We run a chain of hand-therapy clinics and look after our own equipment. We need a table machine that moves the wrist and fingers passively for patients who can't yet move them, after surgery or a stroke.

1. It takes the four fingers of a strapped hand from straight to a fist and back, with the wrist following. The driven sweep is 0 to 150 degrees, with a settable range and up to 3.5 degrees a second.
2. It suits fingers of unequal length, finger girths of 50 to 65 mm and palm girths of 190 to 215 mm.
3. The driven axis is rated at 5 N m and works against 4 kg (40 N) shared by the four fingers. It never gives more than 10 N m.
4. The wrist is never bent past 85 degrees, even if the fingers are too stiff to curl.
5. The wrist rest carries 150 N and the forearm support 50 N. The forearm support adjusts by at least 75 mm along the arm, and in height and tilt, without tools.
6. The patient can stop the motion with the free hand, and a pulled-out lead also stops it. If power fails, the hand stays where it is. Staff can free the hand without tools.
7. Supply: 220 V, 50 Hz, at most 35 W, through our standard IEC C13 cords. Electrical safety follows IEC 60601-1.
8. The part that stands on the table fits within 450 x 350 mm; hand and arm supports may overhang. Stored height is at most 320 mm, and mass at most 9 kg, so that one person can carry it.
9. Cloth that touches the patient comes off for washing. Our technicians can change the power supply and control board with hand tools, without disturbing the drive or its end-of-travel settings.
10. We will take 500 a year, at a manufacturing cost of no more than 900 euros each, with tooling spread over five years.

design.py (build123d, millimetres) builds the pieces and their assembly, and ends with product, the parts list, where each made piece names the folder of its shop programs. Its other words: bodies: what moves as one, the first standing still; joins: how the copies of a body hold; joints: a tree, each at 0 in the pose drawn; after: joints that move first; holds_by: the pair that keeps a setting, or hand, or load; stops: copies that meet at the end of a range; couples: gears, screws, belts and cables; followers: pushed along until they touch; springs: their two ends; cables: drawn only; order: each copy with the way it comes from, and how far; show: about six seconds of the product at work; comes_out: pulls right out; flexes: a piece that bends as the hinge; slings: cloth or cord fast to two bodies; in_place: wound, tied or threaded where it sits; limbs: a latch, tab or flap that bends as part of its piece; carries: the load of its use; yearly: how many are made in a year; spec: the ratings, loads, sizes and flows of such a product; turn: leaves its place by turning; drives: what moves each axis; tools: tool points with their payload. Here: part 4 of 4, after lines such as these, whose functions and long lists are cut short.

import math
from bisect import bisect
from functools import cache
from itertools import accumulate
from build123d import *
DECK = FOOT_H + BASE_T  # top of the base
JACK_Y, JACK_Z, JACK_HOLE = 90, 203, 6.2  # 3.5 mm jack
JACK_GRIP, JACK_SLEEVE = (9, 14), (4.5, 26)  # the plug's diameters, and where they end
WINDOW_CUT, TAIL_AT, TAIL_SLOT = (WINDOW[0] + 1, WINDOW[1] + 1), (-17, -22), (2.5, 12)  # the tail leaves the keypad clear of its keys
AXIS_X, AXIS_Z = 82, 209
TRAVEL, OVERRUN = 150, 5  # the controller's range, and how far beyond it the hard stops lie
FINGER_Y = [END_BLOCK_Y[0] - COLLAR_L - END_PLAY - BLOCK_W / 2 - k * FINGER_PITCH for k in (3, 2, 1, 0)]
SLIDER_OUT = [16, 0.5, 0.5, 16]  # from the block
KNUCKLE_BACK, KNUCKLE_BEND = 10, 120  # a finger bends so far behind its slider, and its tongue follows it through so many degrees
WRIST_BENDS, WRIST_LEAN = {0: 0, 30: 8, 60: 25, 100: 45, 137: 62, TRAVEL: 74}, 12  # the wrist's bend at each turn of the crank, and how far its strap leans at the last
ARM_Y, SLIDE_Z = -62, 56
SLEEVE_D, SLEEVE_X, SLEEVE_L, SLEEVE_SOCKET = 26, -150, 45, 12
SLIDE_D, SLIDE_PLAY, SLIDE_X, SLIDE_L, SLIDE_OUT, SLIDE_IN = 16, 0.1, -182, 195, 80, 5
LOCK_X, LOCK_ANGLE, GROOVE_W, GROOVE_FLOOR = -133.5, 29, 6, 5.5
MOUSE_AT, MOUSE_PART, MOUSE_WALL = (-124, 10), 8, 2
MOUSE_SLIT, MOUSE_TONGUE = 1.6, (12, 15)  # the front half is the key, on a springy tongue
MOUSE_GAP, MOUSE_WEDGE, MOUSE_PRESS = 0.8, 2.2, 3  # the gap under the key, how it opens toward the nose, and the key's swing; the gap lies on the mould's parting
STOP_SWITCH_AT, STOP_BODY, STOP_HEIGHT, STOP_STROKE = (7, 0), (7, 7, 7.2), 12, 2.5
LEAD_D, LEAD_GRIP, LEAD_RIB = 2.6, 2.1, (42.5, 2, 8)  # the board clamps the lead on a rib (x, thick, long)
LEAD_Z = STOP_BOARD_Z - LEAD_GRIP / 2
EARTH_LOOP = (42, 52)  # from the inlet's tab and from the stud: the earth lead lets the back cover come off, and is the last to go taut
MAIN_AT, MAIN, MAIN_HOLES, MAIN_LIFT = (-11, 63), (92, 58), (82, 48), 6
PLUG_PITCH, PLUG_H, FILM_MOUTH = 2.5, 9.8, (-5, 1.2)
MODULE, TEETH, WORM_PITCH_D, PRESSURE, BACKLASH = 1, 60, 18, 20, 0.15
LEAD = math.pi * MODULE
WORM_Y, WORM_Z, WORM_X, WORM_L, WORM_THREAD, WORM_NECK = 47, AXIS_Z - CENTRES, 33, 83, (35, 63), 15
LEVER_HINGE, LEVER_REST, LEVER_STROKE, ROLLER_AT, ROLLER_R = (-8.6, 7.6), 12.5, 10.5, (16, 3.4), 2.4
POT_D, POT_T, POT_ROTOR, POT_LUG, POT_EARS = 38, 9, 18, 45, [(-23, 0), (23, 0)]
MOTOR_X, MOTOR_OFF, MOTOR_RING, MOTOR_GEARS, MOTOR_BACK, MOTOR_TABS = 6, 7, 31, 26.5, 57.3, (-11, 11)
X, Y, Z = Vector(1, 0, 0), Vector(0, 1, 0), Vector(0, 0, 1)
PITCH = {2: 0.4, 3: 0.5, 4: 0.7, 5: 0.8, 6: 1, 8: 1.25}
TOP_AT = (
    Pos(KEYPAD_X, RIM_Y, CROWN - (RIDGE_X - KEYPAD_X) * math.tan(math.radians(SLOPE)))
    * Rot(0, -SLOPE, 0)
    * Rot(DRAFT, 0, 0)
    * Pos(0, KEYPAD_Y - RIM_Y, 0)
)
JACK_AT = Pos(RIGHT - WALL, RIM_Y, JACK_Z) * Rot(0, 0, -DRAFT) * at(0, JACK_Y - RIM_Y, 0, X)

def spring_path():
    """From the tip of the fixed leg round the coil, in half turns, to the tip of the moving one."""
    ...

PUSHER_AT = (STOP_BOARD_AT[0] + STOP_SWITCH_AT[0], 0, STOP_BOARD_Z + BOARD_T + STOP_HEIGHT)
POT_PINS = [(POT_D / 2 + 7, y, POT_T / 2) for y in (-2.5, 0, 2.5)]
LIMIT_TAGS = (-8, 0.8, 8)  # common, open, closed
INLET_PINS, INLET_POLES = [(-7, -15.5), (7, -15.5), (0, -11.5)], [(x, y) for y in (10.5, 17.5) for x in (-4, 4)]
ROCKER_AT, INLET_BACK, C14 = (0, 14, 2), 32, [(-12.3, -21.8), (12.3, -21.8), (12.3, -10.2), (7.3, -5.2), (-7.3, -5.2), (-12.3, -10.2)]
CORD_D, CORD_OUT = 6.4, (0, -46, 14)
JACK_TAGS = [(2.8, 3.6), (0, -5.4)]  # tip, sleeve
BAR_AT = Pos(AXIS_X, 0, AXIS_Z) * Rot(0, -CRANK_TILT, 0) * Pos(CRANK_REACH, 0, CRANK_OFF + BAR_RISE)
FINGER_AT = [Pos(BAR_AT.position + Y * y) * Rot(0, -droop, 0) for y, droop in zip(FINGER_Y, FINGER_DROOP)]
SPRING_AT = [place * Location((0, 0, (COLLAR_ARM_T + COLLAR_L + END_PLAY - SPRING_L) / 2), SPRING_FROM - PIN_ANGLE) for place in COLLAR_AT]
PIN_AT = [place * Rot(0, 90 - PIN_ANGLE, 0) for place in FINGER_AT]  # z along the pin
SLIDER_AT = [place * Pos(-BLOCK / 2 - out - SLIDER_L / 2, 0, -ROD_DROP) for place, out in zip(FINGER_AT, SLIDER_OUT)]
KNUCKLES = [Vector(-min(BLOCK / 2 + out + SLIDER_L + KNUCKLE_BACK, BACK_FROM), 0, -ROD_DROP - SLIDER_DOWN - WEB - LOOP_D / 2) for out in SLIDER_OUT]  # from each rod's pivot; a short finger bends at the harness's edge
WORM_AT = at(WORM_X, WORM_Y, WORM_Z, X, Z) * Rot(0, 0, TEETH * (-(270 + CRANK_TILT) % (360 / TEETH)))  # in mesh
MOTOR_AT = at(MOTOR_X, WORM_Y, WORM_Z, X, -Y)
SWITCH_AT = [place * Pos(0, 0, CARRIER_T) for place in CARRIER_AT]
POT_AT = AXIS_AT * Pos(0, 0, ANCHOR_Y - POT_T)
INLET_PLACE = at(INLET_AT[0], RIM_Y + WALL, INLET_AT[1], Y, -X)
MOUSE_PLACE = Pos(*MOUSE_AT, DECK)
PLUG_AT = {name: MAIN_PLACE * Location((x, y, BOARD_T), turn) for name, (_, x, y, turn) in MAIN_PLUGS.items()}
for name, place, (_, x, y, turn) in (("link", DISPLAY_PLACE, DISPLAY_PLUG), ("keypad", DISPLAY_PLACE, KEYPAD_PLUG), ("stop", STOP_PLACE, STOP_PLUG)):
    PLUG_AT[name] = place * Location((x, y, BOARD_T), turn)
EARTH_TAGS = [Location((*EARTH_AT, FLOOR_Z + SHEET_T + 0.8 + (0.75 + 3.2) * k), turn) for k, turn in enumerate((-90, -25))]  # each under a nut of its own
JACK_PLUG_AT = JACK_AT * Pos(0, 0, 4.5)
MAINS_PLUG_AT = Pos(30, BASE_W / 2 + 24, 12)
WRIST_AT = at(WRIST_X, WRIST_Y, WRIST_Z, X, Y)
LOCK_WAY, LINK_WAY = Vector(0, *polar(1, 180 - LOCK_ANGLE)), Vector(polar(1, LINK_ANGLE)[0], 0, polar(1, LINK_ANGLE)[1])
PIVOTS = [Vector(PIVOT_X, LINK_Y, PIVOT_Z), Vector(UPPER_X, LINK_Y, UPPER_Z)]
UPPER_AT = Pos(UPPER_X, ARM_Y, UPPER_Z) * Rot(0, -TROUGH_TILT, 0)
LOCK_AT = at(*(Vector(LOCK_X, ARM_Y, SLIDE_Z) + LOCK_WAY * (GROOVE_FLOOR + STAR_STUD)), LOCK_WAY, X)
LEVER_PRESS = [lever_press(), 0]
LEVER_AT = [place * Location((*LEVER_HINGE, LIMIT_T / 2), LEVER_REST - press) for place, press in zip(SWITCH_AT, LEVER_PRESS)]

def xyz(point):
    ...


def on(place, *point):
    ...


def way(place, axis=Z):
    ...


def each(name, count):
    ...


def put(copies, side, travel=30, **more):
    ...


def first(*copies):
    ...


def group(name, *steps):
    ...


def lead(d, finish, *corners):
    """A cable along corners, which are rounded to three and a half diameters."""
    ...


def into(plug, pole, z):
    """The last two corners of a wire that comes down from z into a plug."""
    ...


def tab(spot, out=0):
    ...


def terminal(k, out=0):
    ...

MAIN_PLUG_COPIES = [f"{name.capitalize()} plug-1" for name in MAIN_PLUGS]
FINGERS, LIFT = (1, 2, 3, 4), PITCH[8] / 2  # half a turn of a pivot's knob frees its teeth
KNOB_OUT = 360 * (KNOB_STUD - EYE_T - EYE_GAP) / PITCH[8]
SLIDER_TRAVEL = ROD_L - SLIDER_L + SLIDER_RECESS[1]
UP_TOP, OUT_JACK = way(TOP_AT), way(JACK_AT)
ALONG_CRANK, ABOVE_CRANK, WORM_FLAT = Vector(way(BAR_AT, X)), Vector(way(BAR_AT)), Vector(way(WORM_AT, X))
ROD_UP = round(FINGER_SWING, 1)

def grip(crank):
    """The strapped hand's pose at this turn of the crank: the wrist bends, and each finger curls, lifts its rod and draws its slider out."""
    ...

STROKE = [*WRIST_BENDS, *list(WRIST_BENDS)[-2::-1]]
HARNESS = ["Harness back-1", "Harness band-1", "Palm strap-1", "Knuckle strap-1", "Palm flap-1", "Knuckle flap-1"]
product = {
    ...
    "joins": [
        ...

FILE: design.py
        # TIG welds, left proud along the feet and plated over; their beads are not drawn
        ["Drop arm-1", "Spindle-1", "weld"], ["Wrist bar-1", "Drop arm-1", "weld"],
        ["Guide sleeve-1", "Long foot-1", "weld"], ["Slide tube-1", "Guide sleeve-1", "weld"], ["End cap-1", "Slide tube-1", "weld"], ["End cap-1", "Short foot-1", "weld"],
        ["Stem-1", "Slide rod-1", "weld"], ["Stem-2", "Trough-1", "weld"],
        *[[f"Stem-{k}", f"Tapped eye-{k}", "weld"] for k in (1, 2)],
        *[["Link rod-1", copy, "weld"] for copy in each("Link eye", 2)],
        # A loop is tacked to one edge of its tongue; its free end draws out of the slider, so the harness comes off for washing
        *[[f"Finger loop-{k}", f"Finger tongue-{k}", "sew"] for k in FINGERS],
        ["Wrist cushion-1", "Wrist strap-1", "sew"], ["Wrist hook patch-1", "Wrist strap-1", "sew"], *[[f"Arm hook patch-{k}", f"Arm strap-{k}", "sew"] for k in (1, 2)],
        *[[copy, "Harness back-1", "sew"] for copy in ("Finger tongue-1", *HARNESS[1:])], *[[f"Finger tongue-{k}", "Harness band-1", "sew"] for k in FINGERS[1:]],
        # Straps and flaps are captive: each goes through its slot and is sewn back on itself. A flap's loop tape closes on its strap's hook patch
        ["Wrist strap-1", "Strap plate-2", "tie"], ["Wrist flap-1", "Strap plate-1", "tie"], *[[copy, "Trough-1", "tie"] for copy in each("Arm strap", 2)],
    ],
    "joints": [
        {"name": "crank", "type": "hinge", "on": "frame", "moves": "crank", "at": [AXIS_X, WORM_Y, AXIS_Z], "axis": [0, 1, 0], "range": [0, TRAVEL]},
        {"name": "worm", "type": "hinge", "on": "frame", "moves": "worm", "at": [AXIS_X, WORM_Y, WORM_Z], "axis": [1, 0, 0]},
        # Its spring keeps each rod pressed toward the finger, so the crank bends the finger without lost motion and with the force that the spring sets:
        # 14 N at the block with the hand open, 4 to 5 N in the fist, 33 N at most. A finger that resists lifts its rod; the upper stop lies beyond its reach.
        # A slider that has run out to its tip screw is towed on a lever of 70 mm or more, so the current cap bounds that pull.
        # It comes free of the screw before the wrist has bent by 80 degrees, even at the crank's hard stop.
        # The crank straightens the finger through the lower stop, which holds the rod 8 mm off the hand and is set from 4 degrees lower to 12 higher.
        *[{"name": f"finger {k}", "type": "hinge", "on": "crank", "moves": f"finger {k}", "at": xyz(place.position), "axis": [0, 1, 0], "range": [0, ROD_UP],
           **({"after": {f"finger {n}": ROD_UP for n in (1, 3, 4)}} if k == 2 else {})} for k, place in zip(FINGERS, FINGER_AT)],
        *[{"name": f"slider {k}", "type": "slide", "on": f"finger {k}", "moves": f"slider {k}", "at": xyz(place.position), "axis": way(place, -X), "range": [-out, SLIDER_TRAVEL - out],
           "holds_by": "load", "after": {f"finger {n}": 40 for n in (FINGERS[::-1] if k == 2 else [k])}} for k, place, out in zip(FINGERS, SLIDER_AT, SLIDER_OUT)],
        # Wrist and fingers share the crank's travel: the palm's harness stays at the wrist rest, and the tongues bend and stretch as the fingers curl.
        {"name": "knuckles", "type": "hinge", "on": "slider 2", "moves": "palm", "at": xyz(on(FINGER_AT[1], *KNUCKLES[1])), "axis": [0, -1, 0], "range": [0, KNUCKLE_BEND],
         "flexes": "Finger tongue-2", "holds_by": "load"},
        # The two plates swivel each for itself, and the strap turns them together; the range ends at the open finger rods
        {"name": "wrist rest", "type": "hinge", "on": "frame", "moves": "wrist rest", "at": xyz(WRIST_AT.position), "axis": [0, 1, 0], "range": [-279, WRIST_LEAN], "holds_by": ["Wave washer-1", "Strap plate-1"]},
        {"name": "slide knob", "type": "screw", "on": "frame", "moves": "slide knob", "at": xyz(LOCK_AT.position), "axis": xyz(-LOCK_WAY), "pitch": PITCH[5], "range": [-360 * (SLEEVE_D / 2 - GROOVE_FLOOR) / PITCH[5], 0], "comes_out": True},
        {"name": "slide", "type": "slide", "on": "frame", "moves": "slide", "at": [SLEEVE_X, ARM_Y, SLIDE_Z], "axis": [1, 0, 0], "range": [-SLIDE_OUT, SLIDE_IN],
         "after": {"slide knob": -180}, "holds_by": ["Slide knob-1", "Slide rod-1"]},
        {"name": "lower knob", "type": "screw", "on": "slide", "moves": "lower knob", "at": xyz(PIVOTS[0]), "axis": [0, 1, 0], "pitch": PITCH[8], "range": [-KNOB_OUT, 0], "comes_out": True},
        {"name": "link", "type": "turn-slide", "on": "slide", "moves": "link", "at": xyz(PIVOTS[0]), "axis": [0, 1, 0], "range": {"slide": [-LIFT, 0], "turn": [-142, 18]},
         "after": {"lower knob": -180, "link.slide": -LIFT}, "holds_by": ["Tapped eye-1", "Link eye-1"]},
        {"name": "trough", "type": "turn-slide", "on": "link", "moves": "trough", "at": xyz(PIVOTS[1]), "axis": [0, 1, 0], "range": {"slide": [0, LIFT], "turn": [-28, 50]},
         "after": {"upper knob": -180, "trough.slide": LIFT}, "holds_by": ["Tapped eye-2", "Link eye-2"]},
        {"name": "upper knob", "type": "screw", "on": "trough", "moves": "upper knob", "at": xyz(PIVOTS[1]), "axis": [0, 1, 0], "pitch": PITCH[8], "range": [-KNOB_OUT, 0], "comes_out": True},
        *[{"name": name, "type": "hinge", "on": "frame", "moves": name, "at": xyz(place.position), "axis": [0, -1, 0], "range": [-press, LEVER_STROKE - press]}
          for name, place, press in zip(("open lever", "shut lever"), LEVER_AT, LEVER_PRESS)],
        {"name": "rocker", "type": "hinge", "on": "frame", "moves": "rocker", "at": xyz(on(INLET_PLACE, *ROCKER_AT)), "axis": [0, 0, 1], "range": [0, 18]},
        {"name": "plunger", "type": "slide", "on": "frame", "moves": "plunger", "at": xyz(on(MOUSE_PLACE, *PUSHER_AT)), "axis": [0, 0, -1], "range": [0, STOP_STROKE]},
    ],
    "stops": [
        *[{"joint": f"finger {k}", "at": stop, "between": [f"{name}-{k}", f"Finger pin-{k}"]} for k in FINGERS for stop, name in ((0, "Rest screw"), (ROD_UP, "Finger block"))],
        *[{"joint": f"slider {k}", "at": SLIDER_TRAVEL - out, "between": [f"Slider bush-{k}", f"Tip screw-{k}"]} for k, out in zip(FINGERS, SLIDER_OUT)],
        *[{"joint": "slide", "at": stop, "between": ["Slide rod-1", "Slide key-1"]} for stop in (-SLIDE_OUT, SLIDE_IN)],
    ],
    "springs": [{"copy": f"Finger spring-{k}", "from": ["crank", xyz(on(place, *spring_path() @ 0))], "to": [f"finger {k}", xyz(on(place, *spring_path() @ 1))]} for k, place in zip(FINGERS, SPRING_AT)],
    "couples": [{"follows": "worm", "drive": "crank", "ratio": TEETH, "between": ["Worm-1", "Worm wheel-1"]}],
    "limbs": [{"name": "stop key", "of": "Switch top-1", "box": [[-MOUSE_SLIT / 2, -35, 0], [60, 35, 40]], "at": xyz(on(MOUSE_PLACE, -MOUSE_SLIT / 2, 0, 35)), "axis": [0, 1, 0], "range": [0, MOUSE_PRESS]}],
    "followers": [
        *[{"joint": name, "between": [f"Limit lever-{k}", "Limit cam-1"], "toward": -1} for k, name in ((1, "open lever"), (2, "shut lever"))],
        {"joint": "plunger", "between": ["Stop plunger-1", "stop key"], "toward": -1},
    ],
    "slings": [[f"Finger tongue-{k}", f"slider {k}", "palm"] for k in (1, 3, 4)],
    "drives": [{"joint": "crank", "by": ["Gear motor-1", "Motor shaft-1"], "rated": 5, "peak": 9, "speed": 3.5}],
    "tools": [{"on": "Cross bar-1", "at": xyz(on(BAR_AT, 0, sum(FINGER_Y) / 4, 0)), "payload_kg": 4}],
    "carries": [{"on": ["Trough-1"], "newtons": 50}, {"on": ["Wrist tube-1"], "newtons": 150}],  # a stiff hand levers over the wrist rest at the drive's peak
    # Mains, 220 V 0.2 A: cord, inlet with a T 1 A fuse in each lead, two-pole switch, medical supply; earth goes from the inlet to its stud and on to the supply.
    # 24 V 1.1 A from the supply to the main board: 750 mA fuse, relay contact, H-bridge, motor plug, gear motor. The bridge caps it at 0.21 A, 9 N m at the crank;
    # that cap is trimmed on each machine with a weight on the cross bar, and the controller reverses the crank at a lower, settable load.
    # Stop loop, 24 V 8 mA: the relay feeds its own coil through the hand switch (by jack and lead), closed at rest. Once it has dropped, only the start key pulls it in again.
    # Each limit switch, closed at rest, lies in the H-bridge's input for its own direction, so the crank can always back off.
    # 5 V 0.5 A from the main board's converter: controller, buzzer, potentiometer (angle plug), and by nine wires the display board, LCD, keypad and start key.
    "cables": [
        lead(CORD_D, "black rubber", on(INLET_PLACE, *CORD_OUT), (-76, 122.5, 128), (-60, 124, 95), (-60, 130, 56), (-60, 174, 40), (-45, 174, 12), MAINS_PLUG_AT.position),
        *[lead(2, finish, tab(INLET_PINS[k]), tab(INLET_PINS[k], 9), tab(INLET_POLES[k], 9), tab(INLET_POLES[k])) for k, finish in enumerate(("brown plastic", "blue plastic"))],
        lead(2, "brown plastic", tab(INLET_POLES[2]), tab(INLET_POLES[2], 15), (-62, 70, 190), terminal(4, 16), terminal(4)),
        lead(2, "blue plastic", tab(INLET_POLES[3]), tab(INLET_POLES[3], 19), (-58, 68, 198), terminal(3, 13), terminal(3)),
        lead(2, "green plastic", tab(INLET_PINS[2]), tab(INLET_PINS[2], EARTH_LOOP[0]), on(EARTH_TAGS[0], EARTH_LOOP[1], 0, 1.65), on(EARTH_TAGS[0], 17, 0, 1.65)),
        lead(2, "green plastic", on(EARTH_TAGS[1], 17, 0, 1.65), on(EARTH_TAGS[1], 26, 0, 1.65), (-50, 75, 174), terminal(2, 9), terminal(2)),
        *[lead(1.5, finish, terminal(k), (-60, 80 - 3 * k, terminal(k).Z), (-60, 80 - 3 * k, 238), *into("supply", k, 238)) for k, finish in enumerate(("red plastic", "black plastic"))],
        *[lead(1.5, finish, on(MOTOR_AT, x, -MOTOR_OFF, -MOTOR_BACK - 6), on(MOTOR_AT, x, -MOTOR_OFF, -MOTOR_BACK - 14), (-65, WORM_Y - x, 237), *into("motor", k + 2, 237))
          for k, x, finish in zip((1, 0), MOTOR_TABS, ("red plastic", "black plastic"))],
        *[lead(1.1, "yellow plastic", on(SWITCH_AT[0], x, -7.5, 4.8), on(SWITCH_AT[0], x, -7.5, 11 - 2 * k), (45, 88.5 - 2 * k, 239.5), *into("limit", k, 239.5)) for k, x in enumerate(LIMIT_TAGS[::2])],
        *[lead(1.1, "orange plastic", on(SWITCH_AT[1], x, -9.3, 3.2), on(SWITCH_AT[1], x, -13.5 - 2 * k, 3.2), (125 + k, 81 + k, 237), (104, 82 + 2 * k, 252), (58, 82 + 2 * k, 252), (38, 83 + 2 * k, 242),
               *into("limit", k + 2, 242)) for k, x in enumerate(LIMIT_TAGS[::2])],
        *[lead(1.1, "white plastic", on(JACK_AT, *tag, -13.5), on(JACK_AT, *tag, -18.5), (112, 92 - 2 * k, 248), (62, 92 - 2 * k, 248), (46, 92 - 2 * k, 236), *into("hand switch", k + 3, 236))
          for k, tag in enumerate(JACK_TAGS)],
        *[lead(1.1, "violet plastic", on(POT_AT * Rot(0, 0, POT_LUG), x, y, z), on(POT_AT * Rot(0, 0, POT_LUG), x + 6, y, z), (52, 89 + 1.5 * k, 244.5), *into("angle", k, 244.5)) for k, (x, y, z) in enumerate(POT_PINS)],
        *[lead(1, "grey plastic", on(PLUG_AT["link"], -x, 0, PLUG_H), on(PLUG_AT["link"], -x, 0, PLUG_H + 6), (12, MAIN_AT[1] + x, 245), (12, MAIN_AT[1] + x, 236), *into("display", k, 236))
          for k, x in enumerate(PLUG_PITCH * (n - 4) for n in range(9))],
        lead(0.3, "grey plastic", on(TOP_AT, *TAIL_AT, 0), on(TOP_AT, *TAIL_AT, -24), *[on(PLUG_AT["keypad"], 0, FILM_MOUTH[0] + y, FILM_MOUTH[1] + z) for y, z in ((-14, 10), (-8, 0), (4, 0))]),  # the keypad's tail
        lead(LEAD_D, "black rubber", on(JACK_PLUG_AT, 0, 0, JACK_SLEEVE[1]), on(JACK_PLUG_AT, 0, 0, JACK_SLEEVE[1] + 16), (178, 122, JACK_Z), (108, 122, JACK_Z - 4), (104, 122, 150),
             (102, 120, DECK + 1.4), (86, 90, DECK + 1.4), (30, 20, DECK + 1.4), (-35, MOUSE_AT[1], DECK + 1.4),
             on(MOUSE_PLACE, 68, 0, LEAD_Z), on(MOUSE_PLACE, 41, 0, LEAD_Z)),
        *[lead(1.1, "white plastic", *[on(MOUSE_PLACE, x, y * side, z) for x, y, z in ((41, 0.6, LEAD_Z), (34, 0.6, LEAD_Z), (27, 1.25, 3), (12, 1.25, 3), (12, 1.25, 24))], *into("stop", k, DECK + 24))
          for k, side in enumerate((-1, 1))],
    ],
    # Threads that turn or shake go in with thread locker: set screws of hub, cam and coupling, slide key, motor, carrier, block, bar and tip screws, finger rods, dome nuts.
    # With the crank 2 degrees past an end of its range, that end's carrier is slid toward the cam until its switch clicks, and screwed tight.
    # Each finger block goes on with its spring slack, and is wound up before its pin is pressed in.
    # Worm and wheel are packed with 10 g of synthetic worm gear grease, NLGI 1, before the cover goes on; the slide rod gets a film of it.
    "order": [
        group("worm set", first("Worm-1"), put(["Worm bearing inner ring-1", "Worm bearing outer ring-1"], -X)),
        group("wheel", first("Worm wheel-1"), put("Stop pin-1", Y)),
        group("shaft set", first("Output shaft-1"), put("Spindle bush-1", -Y), put("Key-1", -ALONG_CRANK), put("@wheel", Y, 60), put("Wheel spacer-1", Y, 50),
              put(["Shaft bearing inner ring-1", "Shaft bearing outer ring-1"], -Y, 55), put(["Shaft bearing inner ring-2", "Shaft bearing outer ring-2"], Y, 35)),
        group("angle sensor", first("Anchor plate-1"), put(each("Anchor nut", 2), -Y), put(["Potentiometer-1", "Potentiometer rotor-1"], -Y), put(each("Potentiometer screw", 2), Y)),
        group("motor", first("Motor bracket-1"), put(["Gear motor-1", "Motor shaft-1"], -X), put(each("Motor screw", 4), X, 40), put("Motor hub-1", X), put("Coupling screw-1", WORM_FLAT, 10), put("Spider-1", X)),
        *[group(f"limit {k}", first(f"Switch carrier-{k}"), put([f"Limit switch-{k}", f"Limit lever-{k}"], Y), put([f"Limit screw-{n}" for n in (2 * k - 1, 2 * k)], Y)) for k in (1, 2)],
        # The worm is screwed in past the wheel's throat, into its far bearing, which a mandrel backs through the open end
        group("gearbox", first("Gear case-1"), put(each("Bracket pin", 2), -X), put(["Worm bearing inner ring-2", "Worm bearing outer ring-2"], -X, 80), put("@shaft set", Y, 85),
              put("@worm set", -X, 80, lead=LEAD, at=xyz(WORM_AT.position)), put("Circlip-1", -X), put("Gear cover-1", Y, 40), put(each("Gear cover screw", 4), Y),
              put("Limit cam-1", Y), put("Cam screw-1", -ALONG_CRANK, 10), put("@limit 1", Y), put("@limit 2", Y), put(each("Carrier screw", 4), Y),
              put(each("Pillar", 3), Y), put("@angle sensor", Y), put(each("Anchor screw", 3), Y), put("Worm hub-1", -X), put("Coupling screw-2", WORM_FLAT, 10),
              put("@motor", -X, 45), put(each("Bracket screw", 2), -X, 70)),

        group("main board", first("Main board-1"), put(MAIN_PLUG_COPIES, Z)),
        group("electrics", first("Supply shelf-1"), put(each("Shelf nut", 2), Z), put(each("Cover nut", 2), -Y), put(each("Board standoff", 4), -Z), put("Power supply-1", -Y, 70),
              put(each("Supply screw", 2), Y), put("@main board", Z), put(each("Main board screw", 4), Z)),
        group("display", first("Display board-1"), put("LCD-1", UP_TOP), put(["Link plug-1", "Keypad plug-1"], -Vector(UP_TOP)), put(each("Display standoff", 4), UP_TOP), put(each("Display screw", 4), -Vector(UP_TOP))),
        group("shell", first("Shell-1"), {"put": ["@display"], "path": [xyz(Vector(UP_TOP) * -10), [0, 100, 0]]}, put(each("Standoff screw", 4), UP_TOP), put(["Keypad-1", "Keypad window-1"], UP_TOP), put("Dust ring-1", -Y)),
        group("back", first("Back cover-1"), put(["Mains inlet-1", "Mains rocker-1"], Y, 40)),
        group("wrist arm", first("Drop arm-1"), put("Spindle-1", Y), put("Wrist bar-1", -Y)),
        group("wrist roll", first("Wrist tube-1"), put("Wrist pad-1", -Y, 90)),
        group("head", first("Chassis-1"), put("Earth stud-1", -Z), put(each("Post", 2), -Z), put(each("Post screw", 2), Z), put("@gearbox", Y, 120), put(each("Case screw", 4), -Y),
              put("@electrics", Y, 75), put(each("Shelf screw", 2), -Z),
              put("Toothed washer-1", Z), *[put(f"Earth {name}-{k}", Z) for k in (1, 2) for name in ("tag", "nut")], put("@shell", -Y, 130), put(each("Shell screw", 3), Y, 90),
              {"put": ["Jack socket-1"], "path": [xyz(Vector(OUT_JACK) * -5), [0, 40, 0]]}, put("Jack nut-1", OUT_JACK),
              {"put": ["Key-2"], "path": [xyz(ALONG_CRANK * -6), [0, -40, 0]]}, put("Hub-1", -Y), put("Hub screw-1", -ALONG_CRANK), put("@wrist arm", -Y, 125), put("Spindle washer-1", Y), put("Spindle screw-1", Y),
              put("@back", Y, 40), put(each("Back cover screw", 4), Y)),
        group("guide", first("Guide sleeve-1"), put("Slide tube-1", X), put("End cap-1", X), put(["Long foot-1", "Short foot-1"], -Z)),
        group("slide", first("Slide rod-1"), put("Stem-1", Z), put("Tapped eye-1", Z)),
        group("link", first("Link rod-1"), put("Link eye-1", -LINK_WAY), put("Link eye-2", LINK_WAY)),
        group("trough", first("Trough-1"), put("Stem-2", way(UPPER_AT, -Z)), put("Tapped eye-2", way(UPPER_AT, -Z)), put("Trough pad-1", way(UPPER_AT)),
              *[{"put": [copy], "in_place": "threaded"} for copy in each("Arm strap", 2)], put(each("Arm hook patch", 2), way(UPPER_AT)),
              *[{"put": [copy], "in_place": "threaded"} for copy in ("Short flap-1", "Long flap-1")]),
        *[group(f"slider {k}", first(f"Slider-{k}"), put(f"Slider bush-{k}", way(place, -X))) for k, place in zip(FINGERS, FINGER_AT)],
        *[group(f"finger {k}", first(f"Finger block-{k}"), put(f"Spring post-{k}", Y), put(f"Rest screw-{k}", way(place, X)), put(f"Finger rod-{k}", way(place, -X)),
                put(f"@slider {k}", way(place, -X), 100), put(f"Tip screw-{k}", way(place, -X))) for k, place in zip(FINGERS, FINGER_AT)],
        group("harness", first("Harness back-1"), put("Harness band-1", way(FINGER_AT[1])), *[put(copy, way(FINGER_AT[1], -Z), 50) for copy in HARNESS[2:]],
              put("Finger tongue-1", -Y), *[put(f"Finger tongue-{k}", way(FINGER_AT[1])) for k in FINGERS[1:]]),
        group("linkage", first("End block-1"), put("Crank rod-1", -ALONG_CRANK), put("Block screw-1", -ABOVE_CRANK), put("Cross bar-1", -Y), put("Bar screw-1", ABOVE_CRANK),
              *[step for k, place in zip(FINGERS[::-1], PIN_AT[::-1])
                for step in (put(f"Bar key-{k}", way(place)), put(f"Collar-{k}", -Y, 100), put(f"Finger spring-{k}", -Y, 100), put(f"@finger {k}", -Y, 100), put(f"Finger pin-{k}", way(place)))],
              put("Thrust washer-1", -Y), put("Bar nut-1", -Y), put("@harness", -Z, 60), *[{"put": [copy], "in_place": "threaded"} for copy in each("Finger loop", 4)]),
        group("switch board", first("Switch board-1"), put(["Stop switch-1", "Stop plunger-1"], Z), put("Stop plug-1", Z)),
        group("hand switch", first("Switch tray-1"), put("@switch board", Z), put(each("Switch board screw", 2), Z), put("Switch top-1", Z), put(each("Tray screw", 2), -Z, 35)),
        first("Base-1"), put("Edge band-1", Z), put(each("Slide insert", 6), Z), put(each("Foot insert", 4), -Z),
        *[put([f"Foot-{k}", f"Foot washer-{k}"], -Z) for k in (1, 2, 3, 4)], put(each("Foot screw", 4), -Z),
        put("@head", Z), put(each("Base washer", 2), -Z), put(each("Base bolt", 2), -Z, 45),
        put("@guide", Z), put(each("Slide screw", 6), Z), put("@slide", -X, 170), put("Slide key-1", Y), put("Slide knob-1", LOCK_WAY), put("@link", -Y), put("Pivot knob-1", -Y), put("@trough", Y, 15), put("Pivot knob-2", -Y),
        put("Wrist washer-1", -Y, 100), put("Wrist washer-2", -Y, 100), put("Wave washer-1", -Y, 100), put("Strap plate-1", -Y, 100), put("@wrist roll", -Y, 100), put("Strap plate-2", -Y), put("Wrist nut-1", -Y),
        {"put": ["Wrist strap-1"], "in_place": "threaded"}, put("Wrist cushion-1", -X), put("Wrist hook patch-1", Z), {"put": ["Wrist flap-1"], "in_place": "threaded"},
        put("@linkage", ALONG_CRANK, 90), put("Crank screw-1", ABOVE_CRANK), put("@hand switch", Z), put("Jack plug-1", OUT_JACK), put("Cord connector-1", Y), put("Mains plug-1", Z),
    ],
    "show": [{"move": grip(end), "seconds": round(3 * abs(end - start) / TRAVEL, 2), "steady": True} for start, end in zip(STROKE, STROKE[1:])],
    "spec": {
        "grams": 8000,
        "volts": 220,
        "watts": 35,
        "loads": [{"joint": "crank", "newton_metres": 5}],
    },
}
